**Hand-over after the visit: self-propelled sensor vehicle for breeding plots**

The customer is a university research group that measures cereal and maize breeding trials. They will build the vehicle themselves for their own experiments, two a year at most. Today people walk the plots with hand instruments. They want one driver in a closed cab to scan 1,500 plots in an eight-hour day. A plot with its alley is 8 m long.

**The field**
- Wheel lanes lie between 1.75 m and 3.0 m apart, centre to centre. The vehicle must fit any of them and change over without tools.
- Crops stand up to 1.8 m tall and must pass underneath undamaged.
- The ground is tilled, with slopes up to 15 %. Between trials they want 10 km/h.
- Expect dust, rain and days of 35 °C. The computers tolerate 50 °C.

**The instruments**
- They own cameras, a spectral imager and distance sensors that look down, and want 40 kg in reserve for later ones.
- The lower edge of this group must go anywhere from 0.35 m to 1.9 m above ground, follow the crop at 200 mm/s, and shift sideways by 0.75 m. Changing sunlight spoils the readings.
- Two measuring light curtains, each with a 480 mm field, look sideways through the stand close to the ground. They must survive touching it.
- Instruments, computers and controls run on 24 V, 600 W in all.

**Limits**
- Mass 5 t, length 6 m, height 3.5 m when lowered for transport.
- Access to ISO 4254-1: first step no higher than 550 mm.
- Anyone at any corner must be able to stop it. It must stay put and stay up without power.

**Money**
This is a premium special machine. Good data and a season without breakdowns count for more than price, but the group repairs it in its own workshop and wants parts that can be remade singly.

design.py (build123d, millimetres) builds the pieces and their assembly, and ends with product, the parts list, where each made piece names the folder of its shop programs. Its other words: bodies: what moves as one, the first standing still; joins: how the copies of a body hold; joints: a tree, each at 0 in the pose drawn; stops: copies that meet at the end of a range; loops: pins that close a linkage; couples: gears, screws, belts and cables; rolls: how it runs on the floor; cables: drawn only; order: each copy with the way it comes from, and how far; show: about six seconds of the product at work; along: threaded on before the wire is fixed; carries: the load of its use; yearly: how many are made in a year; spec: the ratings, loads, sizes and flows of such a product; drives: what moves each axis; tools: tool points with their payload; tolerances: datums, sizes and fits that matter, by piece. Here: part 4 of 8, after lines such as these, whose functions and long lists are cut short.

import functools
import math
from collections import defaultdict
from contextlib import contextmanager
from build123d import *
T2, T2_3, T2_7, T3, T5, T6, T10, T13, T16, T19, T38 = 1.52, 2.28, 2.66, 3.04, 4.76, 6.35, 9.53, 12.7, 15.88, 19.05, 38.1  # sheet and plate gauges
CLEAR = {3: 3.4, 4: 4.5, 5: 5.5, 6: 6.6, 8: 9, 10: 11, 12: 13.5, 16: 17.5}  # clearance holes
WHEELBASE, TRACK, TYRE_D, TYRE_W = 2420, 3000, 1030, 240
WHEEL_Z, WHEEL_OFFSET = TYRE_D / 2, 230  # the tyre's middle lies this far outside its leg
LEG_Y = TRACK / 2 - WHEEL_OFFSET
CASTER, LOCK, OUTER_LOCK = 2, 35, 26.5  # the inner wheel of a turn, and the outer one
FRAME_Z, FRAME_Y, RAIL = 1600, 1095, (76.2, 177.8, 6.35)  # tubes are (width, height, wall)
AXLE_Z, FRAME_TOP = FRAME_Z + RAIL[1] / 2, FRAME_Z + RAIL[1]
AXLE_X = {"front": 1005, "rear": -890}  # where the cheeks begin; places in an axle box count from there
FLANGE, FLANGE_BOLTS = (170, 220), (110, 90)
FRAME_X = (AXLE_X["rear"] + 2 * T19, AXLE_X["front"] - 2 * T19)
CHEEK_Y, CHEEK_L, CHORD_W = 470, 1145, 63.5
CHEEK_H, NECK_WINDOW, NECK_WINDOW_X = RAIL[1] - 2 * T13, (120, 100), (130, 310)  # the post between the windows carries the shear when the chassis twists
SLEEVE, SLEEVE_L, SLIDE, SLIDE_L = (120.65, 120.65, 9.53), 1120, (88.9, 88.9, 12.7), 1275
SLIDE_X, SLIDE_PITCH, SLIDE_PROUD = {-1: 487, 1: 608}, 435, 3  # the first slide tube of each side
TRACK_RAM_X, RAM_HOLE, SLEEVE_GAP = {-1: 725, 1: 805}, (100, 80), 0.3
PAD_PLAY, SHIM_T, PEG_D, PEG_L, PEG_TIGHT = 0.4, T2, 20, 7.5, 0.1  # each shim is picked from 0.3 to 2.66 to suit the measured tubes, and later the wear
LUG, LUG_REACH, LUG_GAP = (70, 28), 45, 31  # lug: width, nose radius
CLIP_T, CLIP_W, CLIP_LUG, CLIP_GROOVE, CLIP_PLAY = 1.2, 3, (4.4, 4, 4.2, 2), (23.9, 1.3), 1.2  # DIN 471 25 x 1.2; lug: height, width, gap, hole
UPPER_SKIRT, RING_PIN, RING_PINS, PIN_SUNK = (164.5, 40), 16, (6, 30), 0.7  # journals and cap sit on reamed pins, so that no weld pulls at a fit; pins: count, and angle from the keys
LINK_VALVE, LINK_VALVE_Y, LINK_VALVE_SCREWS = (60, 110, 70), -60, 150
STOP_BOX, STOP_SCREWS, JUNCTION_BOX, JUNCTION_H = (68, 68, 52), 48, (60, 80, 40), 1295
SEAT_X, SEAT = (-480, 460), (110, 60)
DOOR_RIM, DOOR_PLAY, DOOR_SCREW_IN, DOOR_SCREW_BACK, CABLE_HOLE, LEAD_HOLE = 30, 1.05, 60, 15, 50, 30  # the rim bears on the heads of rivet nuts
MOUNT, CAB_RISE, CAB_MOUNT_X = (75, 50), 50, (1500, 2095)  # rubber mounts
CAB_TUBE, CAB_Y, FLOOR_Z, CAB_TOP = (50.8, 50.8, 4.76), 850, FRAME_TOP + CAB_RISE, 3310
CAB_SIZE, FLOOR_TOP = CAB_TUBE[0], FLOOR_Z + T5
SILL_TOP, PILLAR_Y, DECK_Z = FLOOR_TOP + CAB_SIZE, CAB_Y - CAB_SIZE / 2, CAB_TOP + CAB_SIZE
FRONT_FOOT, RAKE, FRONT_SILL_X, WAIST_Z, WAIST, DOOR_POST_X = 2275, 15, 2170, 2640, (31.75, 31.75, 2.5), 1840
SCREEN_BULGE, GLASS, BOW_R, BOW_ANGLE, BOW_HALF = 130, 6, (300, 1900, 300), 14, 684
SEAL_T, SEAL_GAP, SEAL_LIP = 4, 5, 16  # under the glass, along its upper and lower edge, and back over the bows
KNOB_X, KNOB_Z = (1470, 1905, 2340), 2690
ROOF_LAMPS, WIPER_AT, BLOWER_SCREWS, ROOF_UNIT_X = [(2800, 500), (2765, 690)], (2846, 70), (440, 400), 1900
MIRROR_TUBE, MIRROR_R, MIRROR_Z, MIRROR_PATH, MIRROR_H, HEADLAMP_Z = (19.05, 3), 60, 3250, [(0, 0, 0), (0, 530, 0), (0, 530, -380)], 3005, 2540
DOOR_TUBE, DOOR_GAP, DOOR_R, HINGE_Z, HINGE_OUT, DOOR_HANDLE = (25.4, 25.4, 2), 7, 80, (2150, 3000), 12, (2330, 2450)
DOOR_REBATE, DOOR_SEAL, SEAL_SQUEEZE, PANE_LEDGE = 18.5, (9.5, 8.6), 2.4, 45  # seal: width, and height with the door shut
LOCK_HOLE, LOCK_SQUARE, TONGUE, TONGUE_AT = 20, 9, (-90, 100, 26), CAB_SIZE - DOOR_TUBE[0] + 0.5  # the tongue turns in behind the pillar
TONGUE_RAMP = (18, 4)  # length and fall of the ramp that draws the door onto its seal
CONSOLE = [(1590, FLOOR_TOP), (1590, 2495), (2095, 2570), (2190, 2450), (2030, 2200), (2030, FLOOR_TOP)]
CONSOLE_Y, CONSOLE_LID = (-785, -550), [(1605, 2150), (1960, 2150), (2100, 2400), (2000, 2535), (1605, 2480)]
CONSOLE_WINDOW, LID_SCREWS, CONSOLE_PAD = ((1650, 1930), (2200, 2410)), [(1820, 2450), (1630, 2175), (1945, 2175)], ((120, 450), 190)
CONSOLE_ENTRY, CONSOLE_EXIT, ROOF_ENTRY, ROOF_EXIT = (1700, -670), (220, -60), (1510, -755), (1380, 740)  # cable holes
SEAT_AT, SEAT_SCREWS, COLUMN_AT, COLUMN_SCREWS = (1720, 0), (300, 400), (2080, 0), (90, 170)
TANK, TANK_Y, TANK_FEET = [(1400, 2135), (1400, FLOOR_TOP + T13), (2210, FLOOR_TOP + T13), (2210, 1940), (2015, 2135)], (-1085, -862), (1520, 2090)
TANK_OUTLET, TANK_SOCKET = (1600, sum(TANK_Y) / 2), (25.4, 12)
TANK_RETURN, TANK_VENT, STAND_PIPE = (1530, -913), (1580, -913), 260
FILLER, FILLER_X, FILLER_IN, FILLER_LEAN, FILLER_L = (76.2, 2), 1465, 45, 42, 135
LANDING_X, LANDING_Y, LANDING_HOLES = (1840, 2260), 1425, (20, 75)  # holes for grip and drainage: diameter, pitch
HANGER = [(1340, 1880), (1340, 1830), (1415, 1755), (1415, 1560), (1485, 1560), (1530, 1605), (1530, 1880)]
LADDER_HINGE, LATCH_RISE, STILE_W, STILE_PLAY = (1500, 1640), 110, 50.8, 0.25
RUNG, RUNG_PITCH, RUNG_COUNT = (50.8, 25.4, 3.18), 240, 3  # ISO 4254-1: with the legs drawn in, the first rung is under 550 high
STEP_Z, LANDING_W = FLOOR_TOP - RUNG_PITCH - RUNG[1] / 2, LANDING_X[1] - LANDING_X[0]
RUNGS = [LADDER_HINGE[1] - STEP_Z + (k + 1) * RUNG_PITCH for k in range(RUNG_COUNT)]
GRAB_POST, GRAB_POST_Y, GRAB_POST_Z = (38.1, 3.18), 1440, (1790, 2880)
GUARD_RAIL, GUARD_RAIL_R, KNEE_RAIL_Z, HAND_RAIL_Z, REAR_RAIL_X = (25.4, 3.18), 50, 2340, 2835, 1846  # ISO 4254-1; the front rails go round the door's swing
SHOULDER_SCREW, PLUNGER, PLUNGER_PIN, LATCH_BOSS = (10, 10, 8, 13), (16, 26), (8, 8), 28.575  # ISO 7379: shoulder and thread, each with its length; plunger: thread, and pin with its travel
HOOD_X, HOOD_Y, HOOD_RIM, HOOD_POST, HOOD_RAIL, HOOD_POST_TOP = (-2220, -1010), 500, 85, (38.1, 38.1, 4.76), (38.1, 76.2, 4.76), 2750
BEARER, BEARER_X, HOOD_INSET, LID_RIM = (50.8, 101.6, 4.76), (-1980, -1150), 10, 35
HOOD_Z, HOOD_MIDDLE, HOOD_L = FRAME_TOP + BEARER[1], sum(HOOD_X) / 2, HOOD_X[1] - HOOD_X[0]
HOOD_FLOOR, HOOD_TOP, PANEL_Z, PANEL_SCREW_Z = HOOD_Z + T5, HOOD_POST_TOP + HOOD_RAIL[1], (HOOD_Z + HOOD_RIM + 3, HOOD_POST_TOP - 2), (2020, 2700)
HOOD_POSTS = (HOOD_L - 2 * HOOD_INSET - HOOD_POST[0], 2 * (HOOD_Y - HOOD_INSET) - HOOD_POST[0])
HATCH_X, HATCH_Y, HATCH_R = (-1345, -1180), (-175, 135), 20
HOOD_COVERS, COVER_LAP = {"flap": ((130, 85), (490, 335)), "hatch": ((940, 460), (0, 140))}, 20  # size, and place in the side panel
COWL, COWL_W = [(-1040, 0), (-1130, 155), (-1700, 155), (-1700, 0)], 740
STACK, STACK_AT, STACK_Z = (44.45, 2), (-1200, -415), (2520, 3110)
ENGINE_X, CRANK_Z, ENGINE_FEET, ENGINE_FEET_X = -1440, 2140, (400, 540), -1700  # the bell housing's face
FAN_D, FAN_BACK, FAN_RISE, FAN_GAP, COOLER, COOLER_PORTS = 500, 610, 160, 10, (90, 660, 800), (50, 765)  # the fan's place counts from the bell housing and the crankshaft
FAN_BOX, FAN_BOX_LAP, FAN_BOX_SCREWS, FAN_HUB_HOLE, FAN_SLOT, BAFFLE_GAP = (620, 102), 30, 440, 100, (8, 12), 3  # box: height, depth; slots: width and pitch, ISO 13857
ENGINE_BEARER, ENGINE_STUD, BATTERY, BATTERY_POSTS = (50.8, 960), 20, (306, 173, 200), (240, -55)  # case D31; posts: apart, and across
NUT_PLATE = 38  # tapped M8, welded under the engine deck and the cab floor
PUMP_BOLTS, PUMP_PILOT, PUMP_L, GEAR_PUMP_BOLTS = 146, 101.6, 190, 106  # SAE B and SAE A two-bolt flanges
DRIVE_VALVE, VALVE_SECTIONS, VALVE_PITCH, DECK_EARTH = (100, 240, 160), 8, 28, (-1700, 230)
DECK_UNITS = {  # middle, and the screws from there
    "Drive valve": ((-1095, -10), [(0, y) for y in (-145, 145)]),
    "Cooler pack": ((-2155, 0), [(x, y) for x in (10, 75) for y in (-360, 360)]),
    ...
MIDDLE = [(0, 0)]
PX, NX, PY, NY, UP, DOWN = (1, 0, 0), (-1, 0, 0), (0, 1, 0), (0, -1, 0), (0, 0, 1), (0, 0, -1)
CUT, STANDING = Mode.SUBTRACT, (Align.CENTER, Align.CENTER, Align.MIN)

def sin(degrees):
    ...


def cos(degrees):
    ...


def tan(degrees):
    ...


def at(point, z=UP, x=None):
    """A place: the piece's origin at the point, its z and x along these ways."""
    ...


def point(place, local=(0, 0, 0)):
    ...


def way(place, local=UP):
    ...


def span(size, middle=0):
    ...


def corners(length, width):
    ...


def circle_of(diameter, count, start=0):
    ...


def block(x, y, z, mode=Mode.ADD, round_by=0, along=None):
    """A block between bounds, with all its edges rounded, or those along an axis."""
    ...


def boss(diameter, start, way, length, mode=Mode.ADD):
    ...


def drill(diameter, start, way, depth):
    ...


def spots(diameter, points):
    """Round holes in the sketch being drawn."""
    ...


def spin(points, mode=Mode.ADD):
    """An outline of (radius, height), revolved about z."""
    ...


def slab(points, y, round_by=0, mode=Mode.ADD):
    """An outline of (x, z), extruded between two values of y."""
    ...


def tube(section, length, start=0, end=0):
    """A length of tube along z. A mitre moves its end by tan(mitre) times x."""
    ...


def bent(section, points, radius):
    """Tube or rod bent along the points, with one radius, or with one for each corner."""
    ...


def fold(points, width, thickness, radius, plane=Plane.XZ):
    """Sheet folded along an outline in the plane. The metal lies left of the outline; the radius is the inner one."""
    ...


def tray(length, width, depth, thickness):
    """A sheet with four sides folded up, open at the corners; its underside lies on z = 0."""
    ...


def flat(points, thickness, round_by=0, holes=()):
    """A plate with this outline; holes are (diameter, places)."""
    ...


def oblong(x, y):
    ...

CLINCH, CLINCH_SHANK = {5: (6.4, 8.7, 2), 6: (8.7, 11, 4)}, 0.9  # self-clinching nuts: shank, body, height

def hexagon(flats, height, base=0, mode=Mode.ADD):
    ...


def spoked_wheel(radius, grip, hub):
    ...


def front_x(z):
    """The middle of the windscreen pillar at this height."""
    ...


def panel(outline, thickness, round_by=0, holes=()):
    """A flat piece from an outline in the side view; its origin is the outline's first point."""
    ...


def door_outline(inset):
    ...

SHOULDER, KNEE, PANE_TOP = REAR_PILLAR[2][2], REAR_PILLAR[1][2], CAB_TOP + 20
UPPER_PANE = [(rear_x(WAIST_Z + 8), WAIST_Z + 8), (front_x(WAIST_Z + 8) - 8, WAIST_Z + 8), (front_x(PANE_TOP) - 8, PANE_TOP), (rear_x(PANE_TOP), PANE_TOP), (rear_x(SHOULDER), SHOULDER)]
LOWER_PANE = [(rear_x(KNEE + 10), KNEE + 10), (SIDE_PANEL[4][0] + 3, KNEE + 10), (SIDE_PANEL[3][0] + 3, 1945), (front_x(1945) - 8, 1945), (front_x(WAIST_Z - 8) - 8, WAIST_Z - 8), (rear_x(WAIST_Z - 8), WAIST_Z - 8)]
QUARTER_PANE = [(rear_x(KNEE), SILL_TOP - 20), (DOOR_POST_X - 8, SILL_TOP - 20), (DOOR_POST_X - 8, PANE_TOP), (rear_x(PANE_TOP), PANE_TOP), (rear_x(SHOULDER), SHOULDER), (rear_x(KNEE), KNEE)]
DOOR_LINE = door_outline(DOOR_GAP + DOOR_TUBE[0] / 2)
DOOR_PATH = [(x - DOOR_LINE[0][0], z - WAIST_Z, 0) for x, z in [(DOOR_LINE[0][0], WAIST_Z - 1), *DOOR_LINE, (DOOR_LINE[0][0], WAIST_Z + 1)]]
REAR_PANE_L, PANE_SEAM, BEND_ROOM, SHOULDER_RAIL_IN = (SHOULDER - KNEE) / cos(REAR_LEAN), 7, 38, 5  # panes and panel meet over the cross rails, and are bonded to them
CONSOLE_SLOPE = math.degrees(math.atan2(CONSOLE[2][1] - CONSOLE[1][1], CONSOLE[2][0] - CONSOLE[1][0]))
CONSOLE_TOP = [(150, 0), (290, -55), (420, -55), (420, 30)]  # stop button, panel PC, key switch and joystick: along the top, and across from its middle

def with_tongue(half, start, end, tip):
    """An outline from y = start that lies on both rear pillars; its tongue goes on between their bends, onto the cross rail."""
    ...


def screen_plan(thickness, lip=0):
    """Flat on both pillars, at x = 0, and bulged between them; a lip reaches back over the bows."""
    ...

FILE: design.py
def make_screen_seal():
    """A rubber frame that keeps the glass off pillars and bows."""
    height, rake = CAB_TOP - SILL_TOP, (sin(RAKE), 0, cos(RAKE))
    with BuildPart() as seal:
        for z in (0, height - SEAL_GAP):
            extrude(Pos(z * tan(RAKE), 0, z) * screen_plan(SEAL_T + GLASS, SEAL_LIP), amount=SEAL_GAP / cos(RAKE), dir=rake)
        for side in (-1, 1):
            slab([(0, 0), (SEAL_T, 0), (SEAL_T + height * tan(RAKE), height), (height * tan(RAKE), height)], (side * (PILLAR_Y - CAB_SIZE / 2), side * (CAB_Y - 4)))
    return seal.part


def make_upper_side_pane():
    return panel(UPPER_PANE, GLASS, 15, [(14, [(x, KNOB_Z) for x in KNOB_X])])


def make_lower_side_pane():
    return panel(LOWER_PANE, GLASS, 10)


def make_quarter_pane():
    return panel(QUARTER_PANE, GLASS, 15)


def make_door_pane():
    return panel(DOOR_LINE, GLASS, DOOR_R, [(LOCK_HOLE, [DOOR_HANDLE])])


def make_lower_rear_pane():
    """y runs down the slope from the shoulder."""
    return flat(with_tongue(PILLAR_Y, PANE_SEAM, REAR_PANE_L - BEND_ROOM, REAR_PANE_L - PANE_SEAM), GLASS, 10)


def make_upper_rear_pane():
    return flat(oblong(span(2 * PILLAR_Y), span(PANE_TOP - SHOULDER + PANE_SEAM)), GLASS, 15)


def make_pane_knob():
    with BuildPart() as knob:
        spin([(0, -GLASS), (6.9, -GLASS), (6.9, 0), (24, 0), (24, 6), (14, 13), (0, 14)])
    return knob.part


def make_door_frame():
    return bent(DOOR_TUBE, DOOR_PATH, DOOR_R)


def door_ring(outer, inner, thickness):
    """A frame between two insets from the door's opening, from the opening's rear lower corner. Its corners follow the door's, unless it fills the opening."""
    x0, z0 = door_outline(0)[0]
    with BuildPart() as ring:
        for inset, mode in ((outer, Mode.ADD), (inner, CUT)):
            radius = inset and DOOR_R + DOOR_GAP + DOOR_TUBE[0] / 2 - inset
            add(flat([(x - x0, z - z0) for x, z in door_outline(inset)], thickness, radius), mode=mode)
    return ring.part


def make_door_strike():
    """The rebate all round the door's opening."""
    return door_ring(0, DOOR_REBATE, T3)


def make_door_seal():
    """The door's frame presses its bulb, which is drawn solid."""
    return door_ring(DOOR_REBATE - DOOR_SEAL[0], DOOR_REBATE, DOOR_SEAL[1] + SEAL_SQUEEZE)


def make_door_handle():
    with BuildPart() as handle:
        spin([(0, -TONGUE_AT), (9, -TONGUE_AT), (9, -21.1), (6, -21.1), (6, 8.1), (11, 8.1), (11, 55), (0, 55)])
        block((-130, 16), span(28), (46, 62), round_by=7)
        block((0, 21), span(6), (8.2, 14))  # the finger between the stops
        block(span(LOCK_SQUARE), span(LOCK_SQUARE), (0.3 - T6 - TONGUE_AT, -TONGUE_AT))
        drill(6, (0, 0, -T6 - TONGUE_AT), UP, 17)
    return handle.part


def make_lock_rose():
    with BuildPart() as rose:
        spin([(6.05, -21), (LOCK_HOLE / 2 - 0.1, -21), (LOCK_HOLE / 2 - 0.1, 0), (26, 0), (26, 8), (6.05, 8)])
        block((14, 22), (3, 9), (8, 14))
        block((-9, -3), (-22, -14), (8, 14))
    return rose.part


def make_door_tongue():
    """Its tail is the handle inside."""
    with BuildPart() as tongue:
        with BuildSketch():
            with Locations((sum(TONGUE[:2]) / 2, 0)):
                SlotOverall(TONGUE[1] - TONGUE[0], TONGUE[2])
            Rectangle(LOCK_SQUARE + 0.3, LOCK_SQUARE + 0.3, mode=CUT)
        extrude(amount=T6)
        slab([(TONGUE[1] - TONGUE_RAMP[0], T6), (TONGUE[1], T6 - TONGUE_RAMP[1]), (TONGUE[1], T6)], span(TONGUE[2]), mode=CUT)
    return tongue.part


def make_hinge_post_half():
    with BuildPart() as half:
        boss(20, (0, 0, 0), DOWN, 50)
        boss(10, (0, 0, 0), UP, 45)
        block((-26, -4), (-HINGE_OUT, 0), (-50, 0))
        block((-26, -11), (-HINGE_OUT, 22), (-10, 50))
        block((-12, 0), (11, 22), (0.2, 50))  # the stop at 90 degrees
    return half.part


def make_hinge_door_half():
    with BuildPart() as half:
        boss(20, (0, 0, 0.1), UP, 50)
        block((0, 28), (-9, 0), (0.1, 50.1))
        block((8, 28), (-HINGE_OUT, -9), (0.1, 50.1))
        drill(10.1, (0, 0, 0), UP, 46)
    return half.part


def make_mirror():
    """The arm runs through it along z."""
    with BuildPart() as mirror_head:
        block((-62, -8), span(190), span(340), round_by=24)
        boss(44, (0, 0, -45), UP, 90)
        drill(MIRROR_TUBE[0], (0, 0, -200), UP, 400)
        block((-63, -58), span(150), span(290), CUT, 20, Axis.X)
    return mirror_head.part


def lamp_head(place, diameter):
    """A round lamp that shines along the place's z."""
    r = diameter / 2
    with BuildPart() as head:
        spin([(0, -45), (0.45 * r, -42), (0.8 * r, -22), (r, 10), (r, 35), (r - 7, 35), (r - 7, 31), (0, 38)])
    add(place * head.part)


def make_work_lamp():
    """Hangs from its stud."""
    with BuildPart() as lamp:
        lamp_head(at((55, 0, -135), (cos(15), 0, -sin(15))), 110)
        block((-10, 10), span(36), (-125, 0))
        block((-10, 30), span(36), (-135, -110))
        boss(8, (0, 0, 0), UP, 12)
    return lamp.part


def make_head_lamp():
    """Stands on its stud and shines along x."""
    with BuildPart() as lamp:
        lamp_head(at((70, 0, 95), PX), 125)
        boss(22, (0, 0, 0), UP, 110)
        boss(18, (0, 0, 95), PX, 35)
        boss(8, (0, 0, 0), DOWN, 10)
    return lamp.part


def make_wiper():
    with BuildPart() as wiper:
        block(span(36), (-100, 30), (-60, 0), round_by=5, along=Axis.Z)
        down = (-sin(RAKE), 0, -cos(RAKE))
        for y in span(40, -WIPER_AT[1]):  # parked arms and blade
            boss(9, (0, y, -45), down, 680)
        with Locations(at(Vector(-4, -WIPER_AT[1], -45) + Vector(down) * 680, down, PY)):
            Box(52, 18, 30)
            Box(10, 26, 700)
        boss(8, (0, 0, 0), UP, 12)
    return wiper.part


def make_roof_blower():
    with BuildPart() as unit:
        block(span(BLOWER_SCREWS[0] + 60), span(BLOWER_SCREWS[1] + 60), (0, 75), round_by=25, along=Axis.Z)
        for x, y in corners(*BLOWER_SCREWS):
            drill(6, (x, y, 0), UP, 12)
    return unit.part


def make_satellite_antenna():
    with BuildPart() as antenna:
        spin([(0, 0), (70, 0), (70, 15), (50, 40), (20, 50), (0, 51)])
        boss(12, (0, -60, 8), NY, 24)  # socket
    return antenna.part


def make_console_side():
    with BuildPart() as side:
        add(panel(CONSOLE, T2_7, 5, [(CLINCH[5][0], LID_SCREWS)]))
        block(*[[v - origin for v in ends] for ends, origin in zip(CONSOLE_WINDOW, CONSOLE[0])], (0, T2_7), CUT, 20, Axis.Z)
    return side.part


def console_holes():
    """Thread sizes and places of the stop button's screws and the studs of panel PC, drive lever and key switch."""
    return [(5, [(CONSOLE_TOP[0][0], y) for y in span(STOP_SCREWS)]), *[(size, [(x, -y)]) for size, (x, y) in zip((12, 10, 10), CONSOLE_TOP[1:])]]


def make_console_pad():
    return flat(oblong(CONSOLE_PAD[0], span(CONSOLE_PAD[1])), T13, 10, [*console_holes(), (LEAD_HOLE + 10, [CONSOLE_EXIT])])


def make_console_top():
    """Rear wall and top; the top lies on z = 0, from its rear edge."""
    length, wall = math.dist(CONSOLE[1], CONSOLE[2]), CONSOLE[1][1] - CONSOLE[0][1]
    with BuildPart() as top:
        fold([(-(wall - 1) * sin(CONSOLE_SLOPE), (wall - 1) * cos(CONSOLE_SLOPE)), (0, 0), (length - 3, 0)], CONSOLE_Y[1] - CONSOLE_Y[0] - 2 * T2_7, T2_7, 3)
        for size, where in console_holes():
            for x, y in where:
                drill(CLEAR[size], (x, y, 0), UP, T2_7)
        drill(LEAD_HOLE, (CONSOLE_EXIT[0], CONSOLE_EXIT[1], 0), UP, T2_7)  # for their leads
    return top.part


def make_console_front():
    """Its middle face lies on z = 0."""
    origin, along = Vector(CONSOLE[4]), Vector(CONSOLE[3]) - Vector(CONSOLE[4])
    outline = [(Vector(p) - origin).rotate(Axis.Z, -math.degrees(math.atan2(along.Y, along.X))) for p in ((CONSOLE[5][0], FLOOR_TOP + 1), *CONSOLE[4:1:-1])]
    with BuildPart() as front:
        fold(outline, CONSOLE_Y[1] - CONSOLE_Y[0] - 2 * T2_7, T2_7, 3)
    return front.part


def make_console_lid():
    return panel(CONSOLE_LID, T2_7, 12, [(CLEAR[5], LID_SCREWS)])


def make_joystick():
    with BuildPart() as stick:
        spin([(0, -14), (5, -14), (5, 0), (42, 0), (42, 8), (14, 40), (10, 70), (22, 85), (26, 130), (16, 150), (0, 153)])
    return stick.part


def make_key_switch():
    with BuildPart() as switch:
        spin([(0, -14), (5, -14), (5, 0), (25, 0), (25, 40), (21, 44), (11, 44), (11, 50), (0, 50)])
        block(span(24), span(4), (48, 76), round_by=1.5)  # key
    return switch.part


def make_panel_pc():
    with BuildPart() as computer:
        boss(12, (0, 0, 0), DOWN, 15)
        boss(70, (0, 0, 0), UP, 8)
        boss(24, (0, 0, 0), UP, 330)
        with Locations(at((0, 18, 420), PY, NX)):
            Box(330, 250, 40)
            with Locations((0, 0, 20)):
                Box(290, 210, 4, mode=CUT)
    return computer.part


def make_seat():
    with BuildPart() as seat:
        block(span(SEAT_SCREWS[0] + 40), span(SEAT_SCREWS[1] + 40), (0, 6), round_by=15, along=Axis.Z)
        block(span(260), span(280), (6, 340), round_by=30, along=Axis.Z)  # suspension
        block((-190, 260), span(480), (330, 450), round_by=45)
        slab([(-215, 400), (-110, 400), (-165, 720), (-225, 1000), (-300, 985), (-265, 720)], span(460), 30)
        for side in (-1, 1):
            block((-230, 130), span(70, side * 250), (610, 660), round_by=20)
            block((-140, -80), span(30, side * 245), (380, 470), round_by=8)  # the belt's reel and buckle
        for x, y in corners(*SEAT_SCREWS):
            drill(CLEAR[8], (x, y, 0), UP, 6)
    return seat.part


def make_steering_column():
    with BuildPart() as column:
        block(span(COLUMN_SCREWS[0] + 34), span(COLUMN_SCREWS[1] + 34), (0, 6), round_by=10, along=Axis.Z)
        block(span(100), span(110), (6, 170), round_by=12, along=Axis.Z)  # the steering valve
        boss(70, (0, 0, 150), (sin(14), 0, cos(14)), 470)
        head = at((470 * sin(14), 0, 140 + 470 * cos(14)), (-sin(20), 0, cos(20)))
        boss(100, point(head, (0, 0, -20)), way(head), 108)
        add(head * Pos(0, 0, 100) * spoked_wheel(165, 28, 80))
        for x, y in corners(*COLUMN_SCREWS):
            drill(CLEAR[8], (x, y, 0), UP, 6)
    return column.part


# ================================================================ landing and ladder
GRAB_POST_X = span(LANDING_W + 2 * T10 + GRAB_POST[0], sum(LANDING_X) / 2)
REAR_RAIL_RUN = Vector(GRAB_POST_X[0] - REAR_RAIL_X, GRAB_POST_Y - CAB_Y)


def make_landing_rail():
    """Carries the landing and edges it; the raised ladder rests against its end."""
    return tube(CAB_TUBE, LADDER_HINGE[0] - STILE_W / 2 - CAB_Y)


def make_ladder_hanger():
    y, z = LADDER_HINGE
    return panel(HANGER, T10, 10, [(SHOULDER_SCREW[2], [(y, z)]), (CLEAR[PLUNGER[0]], [(y, z + LATCH_RISE)])])


def make_ladder_step():
    """The lowered ladder rests against it."""
    return tube(RUNG, LANDING_W)


def make_latch_boss():
    with BuildPart() as seat:
        Cylinder(LATCH_BOSS / 2, PLUNGER[1] - T10, align=STANDING)
        drill(PLUNGER[0], (0, 0, 0), UP, PLUNGER[1])
    return seat.part


def make_grab_post():
    return tube(GRAB_POST, GRAB_POST_Z[1] - GRAB_POST_Z[0])


def make_rear_guard_rail():
    """From the door post to the rear grab post, as hand rail and as knee rail."""
    return tube(GUARD_RAIL, REAR_RAIL_RUN.length - GRAB_POST[0] / 2, REAR_RAIL_RUN.get_angle(Vector(PY)))


def front_rail_path(z):
    """Out from the front pillar, and back to the front grab post."""
    return [(0, 0, 0), (0, GRAB_POST_Y - CAB_Y, 0), (GRAB_POST_X[1] + GRAB_POST[0] / 2 - front_x(z), GRAB_POST_Y - CAB_Y, 0)]


def make_front_hand_rail():
    return bent(GUARD_RAIL, front_rail_path(HAND_RAIL_Z), GUARD_RAIL_R)


def make_front_knee_rail():
    return bent(GUARD_RAIL, front_rail_path(KNEE_RAIL_Z), GUARD_RAIL_R)


def make_ladder_stile():
    """It turns about the origin, and runs along y."""
    with BuildPart() as stile:
        with BuildSketch():
            SlotCenterPoint((0, RUNGS[-1] / 2 + 7), (0, 0), STILE_W)
            spots(SHOULDER_SCREW[0] + 0.3, MIDDLE)
            spots(PLUNGER_PIN[0] + 0.5, [(0, LATCH_RISE)])
        extrude(amount=T10)
    return stile.part


def make_ladder_rung():
    return tube(RUNG, LANDING_W - 2 * (T10 + STILE_PLAY))


def make_latch_body():
    """The hexagon's underside lies on z = 0."""
    (size, thread), pin_d = PLUNGER, PLUNGER_PIN[0]
    with BuildPart() as body:
        spin([(0, -thread), (size / 2 - 1, -thread), (size / 2, 1 - thread), (size / 2, 0), (0, 0)])
        hexagon(19, 8)
        drill(pin_d + 0.06, (0, 0, -thread), UP, thread + 8)
        drill(12, (0, 0, -20), UP, 4 + PLUNGER_PIN[1])  # the spring's room ends the travel
    return body.part


def make_latch_pin():
    r, tip = PLUNGER_PIN[0] / 2, -PLUNGER[1] - PLUNGER_PIN[1]
    with BuildPart() as pin:
        spin([(0, tip), (r - 0.6, tip), (r, tip + 0.6), (r, -20), (5.9, -20), (5.9, -16), (r, -16), (r, 8.3), (9.6, 8.3), (10, 19), (15.5, 26), (14.5, 31), (8, 36.5), (0, 37.3)])
    return pin.part


# ================================================================ fuel tank
def make_tank_side():
    return panel(TANK, T3, 6)


def make_tank_bottom():
    """Rear wall, bottom and front wall, from the rear lower corner."""
    x0, z0 = TANK[1]
    with BuildPart() as band:
        fold([(0, TANK[0][1] - z0 - T3), (0, 0), (TANK[2][0] - x0, 0), (TANK[3][0] - x0, TANK[3][1] - z0 - T3 * math.sqrt(2))], TANK_Y[1] - TANK_Y[0] - 2 * T3, T3, T3)
        drill(10, (TANK_OUTLET[0] - x0, 0, 0), UP, T3)  # outlet
    return band.part


def make_tank_top():
    """Top and slope; the top lies on z = 0, from the rear edge."""
    x0, z0 = TANK[0]
    with BuildPart() as band:
        fold([(0, 0), (TANK[4][0] - x0, 0), (TANK[3][0] - x0 - T3 / 4, z0 - TANK[3][1] - T3 / 4)], TANK_Y[1] - TANK_Y[0] - 2 * T3, T3, T3)
        drill(FILLER[0] - 10, (FILLER_X - x0, FILLER_IN, 0), UP, T3)
        for x, y in (TANK_RETURN, TANK_VENT):
            drill(10, (x - x0, sum(TANK_Y) / 2 - y, 0), UP, T3)
    return band.part


def make_tank_foot():
    return flat(oblong(span(60), span(180)), T13, 8, [(8, [(0, y) for y in span(130)])])


def make_tank_socket():
    with BuildPart() as outlet:
        Cylinder(TANK_SOCKET[0] / 2, TANK_SOCKET[1], align=STANDING)
        drill(12, (0, 0, 0), UP, TANK_SOCKET[1])
    return outlet.part


def make_fuel_cock():
    """Its stud points to -z, its hose nipple along x."""
    with BuildPart() as cock:
        boss(12, (0, 0, 0), DOWN, TANK_SOCKET[1] - 1)
        hexagon(19, 38)
        boss(8, (0, 0, 28), PX, 23)
        block((-22, -8), span(5), (20, 38))  # lever
        drill(5, (0, 0, -TANK_SOCKET[1]), UP, TANK_SOCKET[1] + 31)
        drill(5, (0, 0, 28), PX, 23)
    return cock.part


def make_return_pipe():
    """Its stud points to -z, its hose nipple along x. The pipe ends near the tank's bottom, so that no air gets back to the pump."""
    with BuildPart() as pipe:
        boss(12, (0, 0, 0), DOWN, TANK_SOCKET[1] - 1)
        boss(8, (0, 0, 0), DOWN, STAND_PIPE)
        hexagon(19, 38)
        boss(7, (0, 0, 28), PX, 23)
        drill(5, (0, 0, -STAND_PIPE), UP, STAND_PIPE + 31)
        drill(4.5, (0, 0, 28), PX, 23)
    return pipe.part


def make_tank_breather():
    with BuildPart() as breather:
        spin([(0, 1 - TANK_SOCKET[1]), (6, 1 - TANK_SOCKET[1]), (6, 24), (13, 24), (13, 36), (10, 40), (0, 40)])
        hexagon(19, 10)
        drill(5, (0, 0, -TANK_SOCKET[1]), UP, TANK_SOCKET[1] + 22)
        drill(3, (-6, 0, 19), PX, 12)
    return breather.part


def make_filler_neck():
    return tube(FILLER, FILLER_L, FILLER_LEAN)


def make_filler_cap():
    with BuildPart() as cap:
        bore = FILLER[0] / 2 - FILLER[1] + 0.1
        spin([(0, -22), (bore - 2, -22), (bore, -18), (bore, 0), (44, 0), (44, 16), (38, 22), (0, 23)])
    return cap.part


# ================================================================ hood
def make_hood_bearer():
    return tube(BEARER, 2 * HOOD_Y - 20)


def make_engine_deck():
    with BuildPart() as deck:
        tray(HOOD_L, 2 * HOOD_Y, HOOD_RIM, T5)
        for x, y in corners(*ENGINE_FEET):
            drill(CLEAR[12], (ENGINE_FEET_X + x - HOOD_MIDDLE, y, 0), UP, T5)
        for (x, y), fixings in DECK_UNITS.values():
            for dx, dy in fixings:
                drill(CLEAR[8], (x + dx - HOOD_MIDDLE, y + dy, 0), UP, T5)
        block([x - HOOD_MIDDLE for x in HATCH_X], HATCH_Y, (0, T5), CUT, HATCH_R, Axis.Z)  # hoses and cables leave here
        drill(6, (DECK_EARTH[0] - HOOD_MIDDLE, DECK_EARTH[1], 0), UP, T5)
    return deck.part


def make_nut_plate():
    return flat(oblong(span(NUT_PLATE), span(NUT_PLATE)), T10, 4, [(8, MIDDLE)])


def make_engine_bearer():
    """Stiffens the deck, and is tapped for two engine mounts and a foot of the battery."""
    return flat(oblong(span(ENGINE_BEARER[0]), span(ENGINE_BEARER[1])), T19, holes=[(12, [(0, y) for y in span(ENGINE_FEET[1])]), (8, [(0, DECK_UNITS["Battery"][0][1])])])


def make_hood_post():
    with BuildPart() as post:
        add(tube(HOOD_POST, HOOD_POST_TOP - HOOD_FLOOR))
        for z in PANEL_SCREW_Z:
            drill(5, (HOOD_POST[0] / 2, 0, z - HOOD_FLOOR), NX, HOOD_POST[2])
            drill(5, (0, HOOD_POST[0] / 2, z - HOOD_FLOOR), NY, HOOD_POST[2])
    return post.part


def make_hood_side_rail():
    length = HOOD_POSTS[0] + HOOD_POST[0]
    with BuildPart() as rail:
        add(tube(HOOD_RAIL, length))
        for z in span(HOOD_POSTS[0] - 200, length / 2):
            drill(5, (0, HOOD_RAIL[1] / 2, z), NY, HOOD_RAIL[2])
    return rail.part


def make_hood_cross_rail():
    return tube(HOOD_RAIL, HOOD_POSTS[1] - HOOD_POST[0])


def cover_screws(name):
    """From the cover's middle: one at each end of the flap, six round the hatch."""
    width, height = (size - COVER_LAP for size in HOOD_COVERS[name][0])
    return [(x, 0) for x in span(width)] if name == "flap" else [(x, y) for x in (-width / 2, 0, width / 2) for y in span(height)]


def hood_panel(posts, slots=(), cover=None):
    """Between posts this far apart; y is the height over its middle."""
    middle = sum(PANEL_Z) / 2
    with BuildPart() as sheet:
        with BuildSketch():
            RectangleRounded(posts + HOOD_POST[0], PANEL_Z[1] - PANEL_Z[0], 4)
            spots(CLEAR[5], [(x, z - middle) for x in span(posts) for z in PANEL_SCREW_Z])
            for x, y, length in slots:
                with Locations((x, y)):
                    SlotOverall(length, 20, mode=CUT)
            if cover:
                with Locations(HOOD_COVERS[cover][1]):
                    RectangleRounded(*[size - 2 * COVER_LAP for size in HOOD_COVERS[cover][0]], 15, mode=CUT)
                    spots(CLINCH[5][0], cover_screws(cover))
        extrude(amount=T2)
    return sheet.part


def make_hood_side():
    return hood_panel(HOOD_POSTS[0], cover="flap")


def make_hood_service_side():
    """Its hatch opens on the fillers of oil and coolant, the filters and the cooler."""
    return hood_panel(HOOD_POSTS[0], cover="hatch")


def make_hood_front():
    return hood_panel(HOOD_POSTS[1], [(x, y, 300) for x in span(380) for y in range(60, 301, 60)])


def make_hood_grille():
    return hood_panel(HOOD_POSTS[1], [(x, y, 310) for x in span(350) for y in range(-320, 241, 40)])


def hood_cover(name):
    return flat(oblong(*map(span, HOOD_COVERS[name][0])), T2, 8, [(CLEAR[5], cover_screws(name))])


def make_hood_flap():
    return hood_cover("flap")


def make_hood_hatch():
    return hood_cover("hatch")


def make_hood_lid():
    """Its top lies on z = 0, and the rim stands up: it is turned over about x to fit."""
    with BuildPart() as lid:
        tray(HOOD_L - 8, 2 * HOOD_Y - 8, LID_RIM, T2_3)
        for x, y in corners(HOOD_POSTS[0] - 200, HOOD_POSTS[1]):
            drill(CLEAR[5], (x, y, 0), UP, T2_3)
        drill(STACK[0] + 16, (STACK_AT[0] - HOOD_MIDDLE, -STACK_AT[1], 0), UP, T2_3)
        block(span(400, -1420 - HOOD_MIDDLE), span(500), (0, T2_3), CUT, 30, Axis.Z)  # air leaves under the cowl
    return lid.part


def make_cowl():
    """Its top lies on z = 0."""
    with BuildPart() as cowl:
        fold([(x - COWL[2][0], COWL[1][1] - z - 1.2 * (z == 0 and x > COWL[1][0])) for x, z in COWL[::-1]], COWL_W, T2_3, 3)
    return cowl.part


def make_exhaust_stack():
    return tube(STACK, STACK_Z[1] - STACK_Z[0])


def make_rain_cap():
    with BuildPart() as cap:
        boss(STACK[0] + 8, (0, 0, -24), UP, 24)
        block((-40, -STACK[0] / 2), span(10), (-20, 30))
        with Locations(at((-12, 0, 34), (-sin(8), 0, cos(8)))):
            Cylinder(40, 5)
            with Locations((-45, 0, -4)):
                Box(50, 12, 22)
        drill(STACK[0], (0, 0, -24), UP, 24)
    return cap.part


# ================================================================ power unit
FAN_Z = CRANK_Z + FAN_RISE
COOLER_SCREWS = [((COOLER[0] - FAN_BOX_LAP) / 2, y, z) for y in span(COOLER[1]) for z in span(FAN_BOX_SCREWS, FAN_Z - HOOD_FLOOR)]

def make_diesel_engine():
    """The crankshaft runs along x; the bell housing's face lies at x = 0."""
    feet = HOOD_FLOOR + MOUNT[1] - CRANK_Z
    with BuildPart() as engine:
        block((-520, -110), span(260), (-110, 250), round_by=20, along=Axis.X)  # block
        block((-480, -160), span(220), (-225, -105), round_by=25)  # sump
        block((-515, -115), span(200), (245, 340), round_by=10, along=Axis.Z)  # head
        block((-500, -130), span(140), (330, 400), round_by=25)  # rocker cover
        boss(380, (-115, 0, 0), PX, 80)
        boss(260, (-36, 0, 0), PX, 36)  # bell housing
        boss(140, (-555, 0, 0), PX, 40)
        boss(70, (-FAN_BACK, 0, FAN_RISE), PX, FAN_BACK - 515)
        boss(180, (-FAN_BACK - 19, 0, FAN_RISE), PX, 38)
        for y, z in circle_of(2, 7):  # fan
            with Locations(at((-FAN_BACK, 75 * y, FAN_RISE + 75 * z), (0, y, z), PX) * Rot(0, 0, 65)):
                Box(80, 4, FAN_D / 2 - 78, align=STANDING)
        boss(130, (-545, 175, 170), PX, 130)  # alternator
        boss(90, (-300, -160, 20), PX, 190)  # starter
        block((-390, -250), (125, 160), (120, 220), round_by=8, along=Axis.Y)  # governor, with the plug of the engine's own loom
        boss(60, (-470, -120, 290), PX, 320)  # exhaust manifold
        boss(150, (-480, 110, 455), PX, 330)  # air filter
        boss(60, (-320, 90, 290), UP, 120)
        for x, y in corners(*ENGINE_FEET):
            x += ENGINE_FEET_X - ENGINE_X
            block(span(70, x), (math.copysign(150, y), y + math.copysign(35, y)), (feet, feet + 10))
            block(span(70, x), (math.copysign(120, y), math.copysign(165, y)), (feet, -60))
            drill(CLEAR[12], (x, y, feet), UP, 10)
        drill(PUMP_PILOT + 0.1, (0, 0, 0), NX, 12)
        for y in span(PUMP_BOLTS):
            drill(12, (0, y, 0), NX, 25)
    return engine.part


def two_bolt_flange(bolts, diameter, thickness, pilot):
    boss(diameter, (0, 0, 0), UP, thickness)
    block(span(bolts + 30), span(36), (0, thickness), round_by=14, along=Axis.Z)
    boss(pilot, (0, 0, 0), DOWN, 8)
    for x in span(bolts):
        drill(CLEAR[12 if bolts > 120 else 10], (x, 0, 0), UP, thickness)


def make_drive_pump():
    with BuildPart() as pump:
        two_bolt_flange(PUMP_BOLTS, 122, 16, PUMP_PILOT)
        block(span(112), span(170), (16, PUMP_L - 20), round_by=20, along=Axis.Z)
        block(span(132), span(110), (PUMP_L - 22, PUMP_L), round_by=12, along=Axis.Z)
        block(span(80), (80, 135), (50, 140), round_by=6, along=Axis.Y)  # the swash plate's control
        drill(82.65, (0, 0, PUMP_L), DOWN, 10)
        for x in span(GEAR_PUMP_BOLTS):
            drill(10, (x, 0, PUMP_L), DOWN, 20)
    return pump.part


def make_gear_pump():
    with BuildPart() as pump:
        two_bolt_flange(GEAR_PUMP_BOLTS, 90, 12, 82.55)
        block(span(76), span(110), (12, 105), round_by=25, along=Axis.Z)  # lifts and track
        block(span(70), span(104), (105, 110), round_by=25, along=Axis.Z)
        block(span(76), span(110), (110, 175), round_by=25, along=Axis.Z)  # steering
    return pump.part


def deck_ears(name):
    """Feet for the screws, reaching in under the unit."""
    for x, y in DECK_UNITS[name][1]:
        block(span(36, x), span(36, y), (0, 6))
        block((x - 18, x + 18) if abs(y) > abs(x) else (0, x), (0, y) if abs(y) > abs(x) else (y - 18, y + 18), (0, 6))
        drill(CLEAR[8], (x, y, 0), UP, 6)


def make_cooler_pack():
    """The core lies between two tanks, evenly about the fan's axis; the sides are tapped for the fan's guards."""
    depth, width, height = COOLER
    with BuildPart() as cooler:
        block(span(depth), span(width), (0, height), round_by=10, along=Axis.Y)
        for z in range(120, 700, 40):
            block((-depth / 2 - 1, 6 - depth / 2), span(width - 60), (z, z + 24), CUT)
        boss(44, (12, 200, height), UP, 22)
        for side in (-1, 1):  # two long feet with gussets
            block((-10, 93), (side * 320, side * 378), (0, 6))
            slab([(40, 6), (90, 6), (40, 95)], (side * 320, side * width / 2))
        for x, y, z in COOLER_SCREWS:
            drill(6, (x, y, z), (0, -y, 0), 12)
        for x, y in DECK_UNITS["Cooler pack"][1]:
            drill(CLEAR[8], (x, y, 0), UP, 6)
    return cooler.part


def make_fan_guard():
    """Half of a box round the fan. Its slotted front lies on z = 0, x runs outward from the fan's axis, and the side laps over the cooler."""
    (height, depth), (slot, pitch), half, relief = FAN_BOX, FAN_SLOT, COOLER[1] / 2 + T2, 2 * T2 + 1
    with BuildPart() as guard:
        fold([(0, 0), (half, 0), (half, depth + FAN_BOX_LAP)], height - 2 * relief, T2, T2)
        fold([(-height / 2, depth), (-height / 2, 0), (height / 2, 0), (height / 2, depth)], half - relief, T2, T2, Plane.YZ.offset((half - relief) / 2))
        with BuildSketch():
            Circle(FAN_HUB_HOLE / 2)
            for y in range(-24 * pitch, 25 * pitch, pitch):
                for start, end in ((62 if abs(y) <= FAN_HUB_HOLE / 2 + pitch else 12, 160), (168, 316)):
                    with Locations(((start + end) / 2, y)):
                        Rectangle(end - start, slot)
        extrude(amount=T2, mode=CUT)
        for y in span(FAN_BOX_SCREWS):
            drill(CLEAR[6], (half, y, depth + FAN_BOX_LAP / 2), NX, T2)
    return guard.part


def make_fan_shroud():
    """Welded into the guard, round the blades' tips: the fan draws through the whole core."""
    with BuildPart() as shroud:
        with BuildSketch():
            Polygon(*oblong((0, COOLER[1] / 2), span(FAN_BOX[0] - 2 * T2)), align=None)
            spots(FAN_D + 2 * FAN_GAP, MIDDLE)
        extrude(amount=T2)
    return shroud.part


def make_cooler_baffle():
    """Shuts the hood beside the cooler and above it, so that no hot air returns; y is the height over the deck."""
    opening, top = (COOLER[1] / 2 + BAFFLE_GAP, COOLER[2] + BAFFLE_GAP), HOOD_POST_TOP - HOOD_FLOOR
    side, tongue = HOOD_Y - HOOD_INSET - 2, (HOOD_POSTS[1] - HOOD_POST[0]) / 2 - 2
    half = [opening, (opening[0], 0), (side, 0), (side, top - 2), (tongue, top - 2), (tongue, top + 20)]
    return flat([*half, *[(-x, y) for x, y in half[::-1]]], T2)


def make_oil_tank():
    with BuildPart() as tank:
        block(span(320), span(230), (0, 690), round_by=20, along=Axis.Z)
        boss(100, (-70, 0, 688), UP, 70)  # return filter
        boss(70, (80, 0, 688), UP, 50)  # filler
        deck_ears("Oil tank")
    return tank.part


def make_battery():
    with BuildPart() as battery:
        block(span(BATTERY[0]), span(BATTERY[1]), (0, BATTERY[2]), round_by=6, along=Axis.Z)
        for x in span(BATTERY_POSTS[0]):
            boss(18, (x, BATTERY_POSTS[1], BATTERY[2]), UP, 18)
        deck_ears("Battery")
    return battery.part


def make_battery_fuse():
    """A pole clamp that carries the fuses under a cover."""
    with BuildPart() as fuse:
        block(span(44), (-18, 72), (0, 32), round_by=5, along=Axis.Z)
        drill(18, (0, 0, 0), UP, 18)
    return fuse.part


def make_valve_block():
    with BuildPart() as valves:
        block(span(100), span(230), (0, 130))
        for k in range(VALVE_SECTIONS):  # a section for each lift and track cylinder
            y = (k - (VALVE_SECTIONS - 1) / 2) * VALVE_PITCH
            block(span(70), span(VALVE_PITCH - 4, y), (130, 175))
            boss(VALVE_PITCH - 6, (0, y, 175), UP, 70)
        deck_ears("Valve block")
    return valves.part


def make_drive_valve():
    """Shares the drive's oil among the four motors, flushes the loop, and releases the brakes with charge pressure. The divider is bypassed unless its coil is on."""
    with BuildPart() as valve:
        block(span(DRIVE_VALVE[0]), span(DRIVE_VALVE[1]), (0, DRIVE_VALVE[2]), round_by=5, along=Axis.Z)
        for y in span(180):  # the coils of the brake valve and of the differential lock
            boss(36, (0, y, DRIVE_VALVE[2]), UP, 55)
        deck_ears("Drive valve")
    return valve.part


def make_silencer():
    (x, y), top = DECK_UNITS["Silencer"][0], STACK_Z[0] - HOOD_FLOOR
    outlet = (STACK_AT[0] - x, STACK_AT[1] - y)
    with BuildPart() as silencer:
        boss(150, (0, 0, 0), UP, top)
        boss(STACK[0] + 5, (*outlet, top), UP, 45)  # slit socket with its clamp
        boss(STACK[0] + 11, (*outlet, top + 20), UP, 20)
        block(span(14, outlet[0] + STACK[0] / 2 + 9), span(26, outlet[1]), (top + 20, top + 40))
        boss(50, (0, 0, top - 90), NX, 110)
        drill(140, (0, 0, 10), UP, top - 16)
        drill(STACK[0] - 2 * STACK[1], (*outlet, top - 10), UP, 10)
        drill(STACK[0], (*outlet, top), UP, 45)
        deck_ears("Silencer")
    return silencer.part


# ================================================================ where each copy sits, what holds it, and the order of assembly
# Screws in tapped holes and in weld, clinch and rivet nuts are set with medium thread locker; loose nuts have a nylon insert.
STANDS_ON = "rear left foot"  # the joints count from a foot on the ground, so that the lifts raise the vehicle
places, bodies, joins, order = defaultdict(list), defaultdict(list, {STANDS_ON: []}), [], []
joints, stops, loops, drives, couples, wheels = [], [], [], [], [], []
bench = [order]  # the steps of the groups that are being built aside
screw_kinds = {}


def copy(piece, place, body="frame", **joined):
    """Names a copy, and joins it: weld=..., press=..., glue=... take a copy or a list of them."""
    places[piece].append(place)
    name = f"{piece}-{len(places[piece])}"
    bodies[body].append(name)
    joins.extend([name, other, how] for how, others in joined.items() for other in ([others] if isinstance(others, str) else others))
    return name


def put(names, comes, travel=120, **more):
    """One step. comes: the way the copies come from, or the moves of a path from their place outward."""
    moves = {"path": [list(move) for move in comes]} if isinstance(comes[0], (list, tuple)) else {"from": list(comes), "travel": travel}
    bench[-1].append({"put": list(names), **(moves if bench[-1] else {}), **more})
    return names


def fit(piece, place, body="frame", comes=None, travel=120, **joined):
    """A copy that is put in by itself, from its own +z unless another way is given."""
    return put([copy(piece, place, body, **joined)], comes or way(place), travel)[0]


@contextmanager
def aside(name, comes, travel=120, **more):
    """What is fitted inside is built aside, and then put in as one."""
    bench.append([])
    yield
    steps = bench.pop()
    bench[-1].append({"group": name, "steps": steps})
    put(["@" + name], comes, travel, **more)


def screws(kind, size, length, where, body="frame", clear=5, then=None):
    """Screws at these places, each driven along its own -z; those that point the same way go in one step."""
    piece, steps = f"{kind} M{size}x{length}", defaultdict(list)
    screw_kinds[piece] = (kind, size, length)
    for place in where:
        steps[tuple(way(place))].append(copy(piece, place, body))
    for comes, names in steps.items():
        put(names, [[v * (length + clear) for v in comes], then] if then else comes, length + clear)
    return [name for names in steps.values() for name in names]


def on(place, points, z=0, facing=UP):
    """Places at these points of a piece's plane."""
    return [place * at((x, y, z), facing) for x, y in points]


def round_about(place, diameter, count, z, start=0):
    """Places that face outward from a cylinder."""
    return [place * at((x, y, z), (x, y, 0), UP) for x, y in circle_of(diameter, count, start)]


def pin(piece, place, grip, body, path=None):
    fit(piece, place, body, path, grip + 15)
    fit("Circlip", place * at((0, 0, -grip - CLIP_PLAY - 0.05), DOWN), body, travel=15)


def pin_ring(piece, place, diameter, length, body, held_by):
    for seat in round_about(place, diameter - 2 * (length + PIN_SUNK), RING_PINS[0], 0, RING_PINS[1]):
        fit(piece, seat, body, travel=length + 5, press=held_by)


def pads(kind, place, section, middle, body, held_by):
    for face in (PX, NX, PY, NY):
        seat = place * at((face[0] * (section[0] / 2 + SHIM_T), face[1] * (section[1] / 2 + SHIM_T), middle), -Vector(face), UP)
        fit(f"{kind} shim", seat, body, way(seat, DOWN), 20)
        fit(f"{kind} pad", seat, body, way(seat, DOWN), 20, press=held_by)


def tie(piece, place, body, held_by):
    bench[-1].append({"put": [copy(piece, place, body, tie=held_by)], "in_place": "tied"})


def stop_button(place, body, screw=12):
    fit("Stop station", place, body)
    screws("Socket screw", 5, screw, on(place, [(0, y) for y in span(STOP_SCREWS)], 6), body, 80)


def joint(name, kind, base, moves, place, axis, **more):
    joints.append({"name": name, "type": kind, "on": base, "moves": moves, "at": point(place), "axis": list(axis), **more})


def ram_joint(name, base, moves, place, axis, travel, ram, rated, peak, speed, **more):
    """A slide that a cylinder drives, holds and ends."""
    if name.startswith("rear left"):
        base, moves, axis = moves, base, [-v for v in axis]
    joint(name, "slide", base, moves, place, axis, range=list(travel), **more)
    stops.extend({"joint": name, "at": end, "between": list(ram)} for end in travel)
    drives.append({"joint": name, "by": list(ram), "rated": rated, "peak": peak, "speed": speed, "brake": True})


AXLES = {"front": at((AXLE_X["front"], 0, AXLE_Z)), "rear": at((AXLE_X["rear"], 0, AXLE_Z), UP, NX)}
SIDES = {"right": -1, "left": 1}
LEGS = {(end, hand): Pos(ahead * WHEELBASE / 2, side * LEG_Y, WHEEL_Z) * Rot(0, -CASTER * (ahead > 0), 0) for end, ahead in (("front", 1), ("rear", -1)) for hand, side in SIDES.items()}
named = {}  # copies and places that later steps need


def build_frame():
    """Four mitred rails, MAG welded, with a flange for each axle cheek and a pad for each seat of the cage."""
    x0, x1, y = FRAME_X[0] + RAIL[0] / 2, FRAME_X[1] - RAIL[0] / 2, FRAME_Y - RAIL[0] / 2
    right = fit("Pipe rail", at((x0, -y, AXLE_Z), PX, PY))
    rear = fit("Cross rail", at((x0, -y, AXLE_Z), PY, PX), comes=UP, travel=200, weld=right)
    front = fit("Cross rail", at((x1, -y, AXLE_Z), PY, NX), comes=UP, travel=200, weld=right)
    left = fit("Side rail", at((x0, y, AXLE_Z), PX, NY), comes=PY, weld=[rear, front])
    for rail, axle in ((front, AXLES["front"]), (rear, AXLES["rear"])):
        for y in span(2 * CHEEK_Y):
            fit("Frame flange", axle * at((-2 * T19, y, 0), PX), weld=rail)
    for rail, side in ((right, -1), (left, 1)):
        for x in SEAT_X:
            fit("Seat pad", at((x, side * (FRAME_Y - RAIL[0] / 2), FRAME_TOP)), weld=rail)
    valve, ears = Pos(x1, LINK_VALVE_Y, FRAME_TOP + T10), [(0, y) for y in span(LINK_VALVE_SCREWS)]
    put([copy("Nut plate", place, weld=front) for place in on(valve, ears, -T10)], UP)
    fit("Link valve", valve)
    screws("Hexagon bolt", 8, 16, on(valve, ears, 8), clear=100)


def build_axle(end):
    """Four sleeves through two cheeks, with chords and flanges, MAG welded; bolted to the frame."""
    axle = AXLES[end]
    with aside(f"{end} axle box", way(axle, PX)):
        cheeks = {-1: fit("Near axle cheek", axle * at((0, T19 / 2 - CHEEK_Y, 0), NY, PX))}
        sleeves = [fit("Sleeve", axle * at((SLIDE_X[side] + k * SLIDE_PITCH, -SLEEVE_L / 2, 0), PY), comes=way(axle, NY), travel=SLEEVE_L, weld=cheeks[-1]) for k in (0, 1) for side in (-1, 1)]
        cheeks[1] = fit("Far axle cheek", axle * at((0, T19 / 2 + CHEEK_Y, 0), NY, PX), comes=way(axle, PY), weld=sleeves)
        tops = []
        for side, cheek in cheeks.items():
            for z in (LUG_GAP / 2, -LUG_GAP / 2 - T13):
                fit("Ram lug", axle * at((TRACK_RAM_X[-side], side * (CHEEK_Y - T19 / 2 - LUG_REACH), z), UP, (0, -side, 0)), comes=UP if z > 0 else DOWN, weld=cheek)
            tops.append(fit("Chord", axle * at((0, side * CHEEK_Y, CHEEK_H / 2)), weld=cheek))
            bottom = fit("Chord", axle * at((0, side * CHEEK_Y, -CHEEK_H / 2), DOWN), weld=cheek)
            fit("Axle flange", axle * at((0, side * CHEEK_Y, 0), NX), weld=[cheek, tops[-1], bottom])
            if end == "front":
                put([copy("Seat pad", Pos(x, side * CHEEK_Y, FRAME_TOP), weld=tops[-1]) for x in CAB_MOUNT_X], UP)
        for up in (1, -1):
            put([copy("Grease nipple", place * at((0, up * SLEEVE[1] / 2, SLEEVE_L / 2), (0, up, 0))) for place in places["Sleeve"][-4:]], way(places["Sleeve"][-1], (0, up, 0)), 30)
        if end == "rear":
            build_hood_frame(tops)
    for y in span(2 * CHEEK_Y):
        screws("Hexagon bolt", 16, 35, on(axle * at((0, y, 0), PX), corners(*FLANGE_BOLTS)))
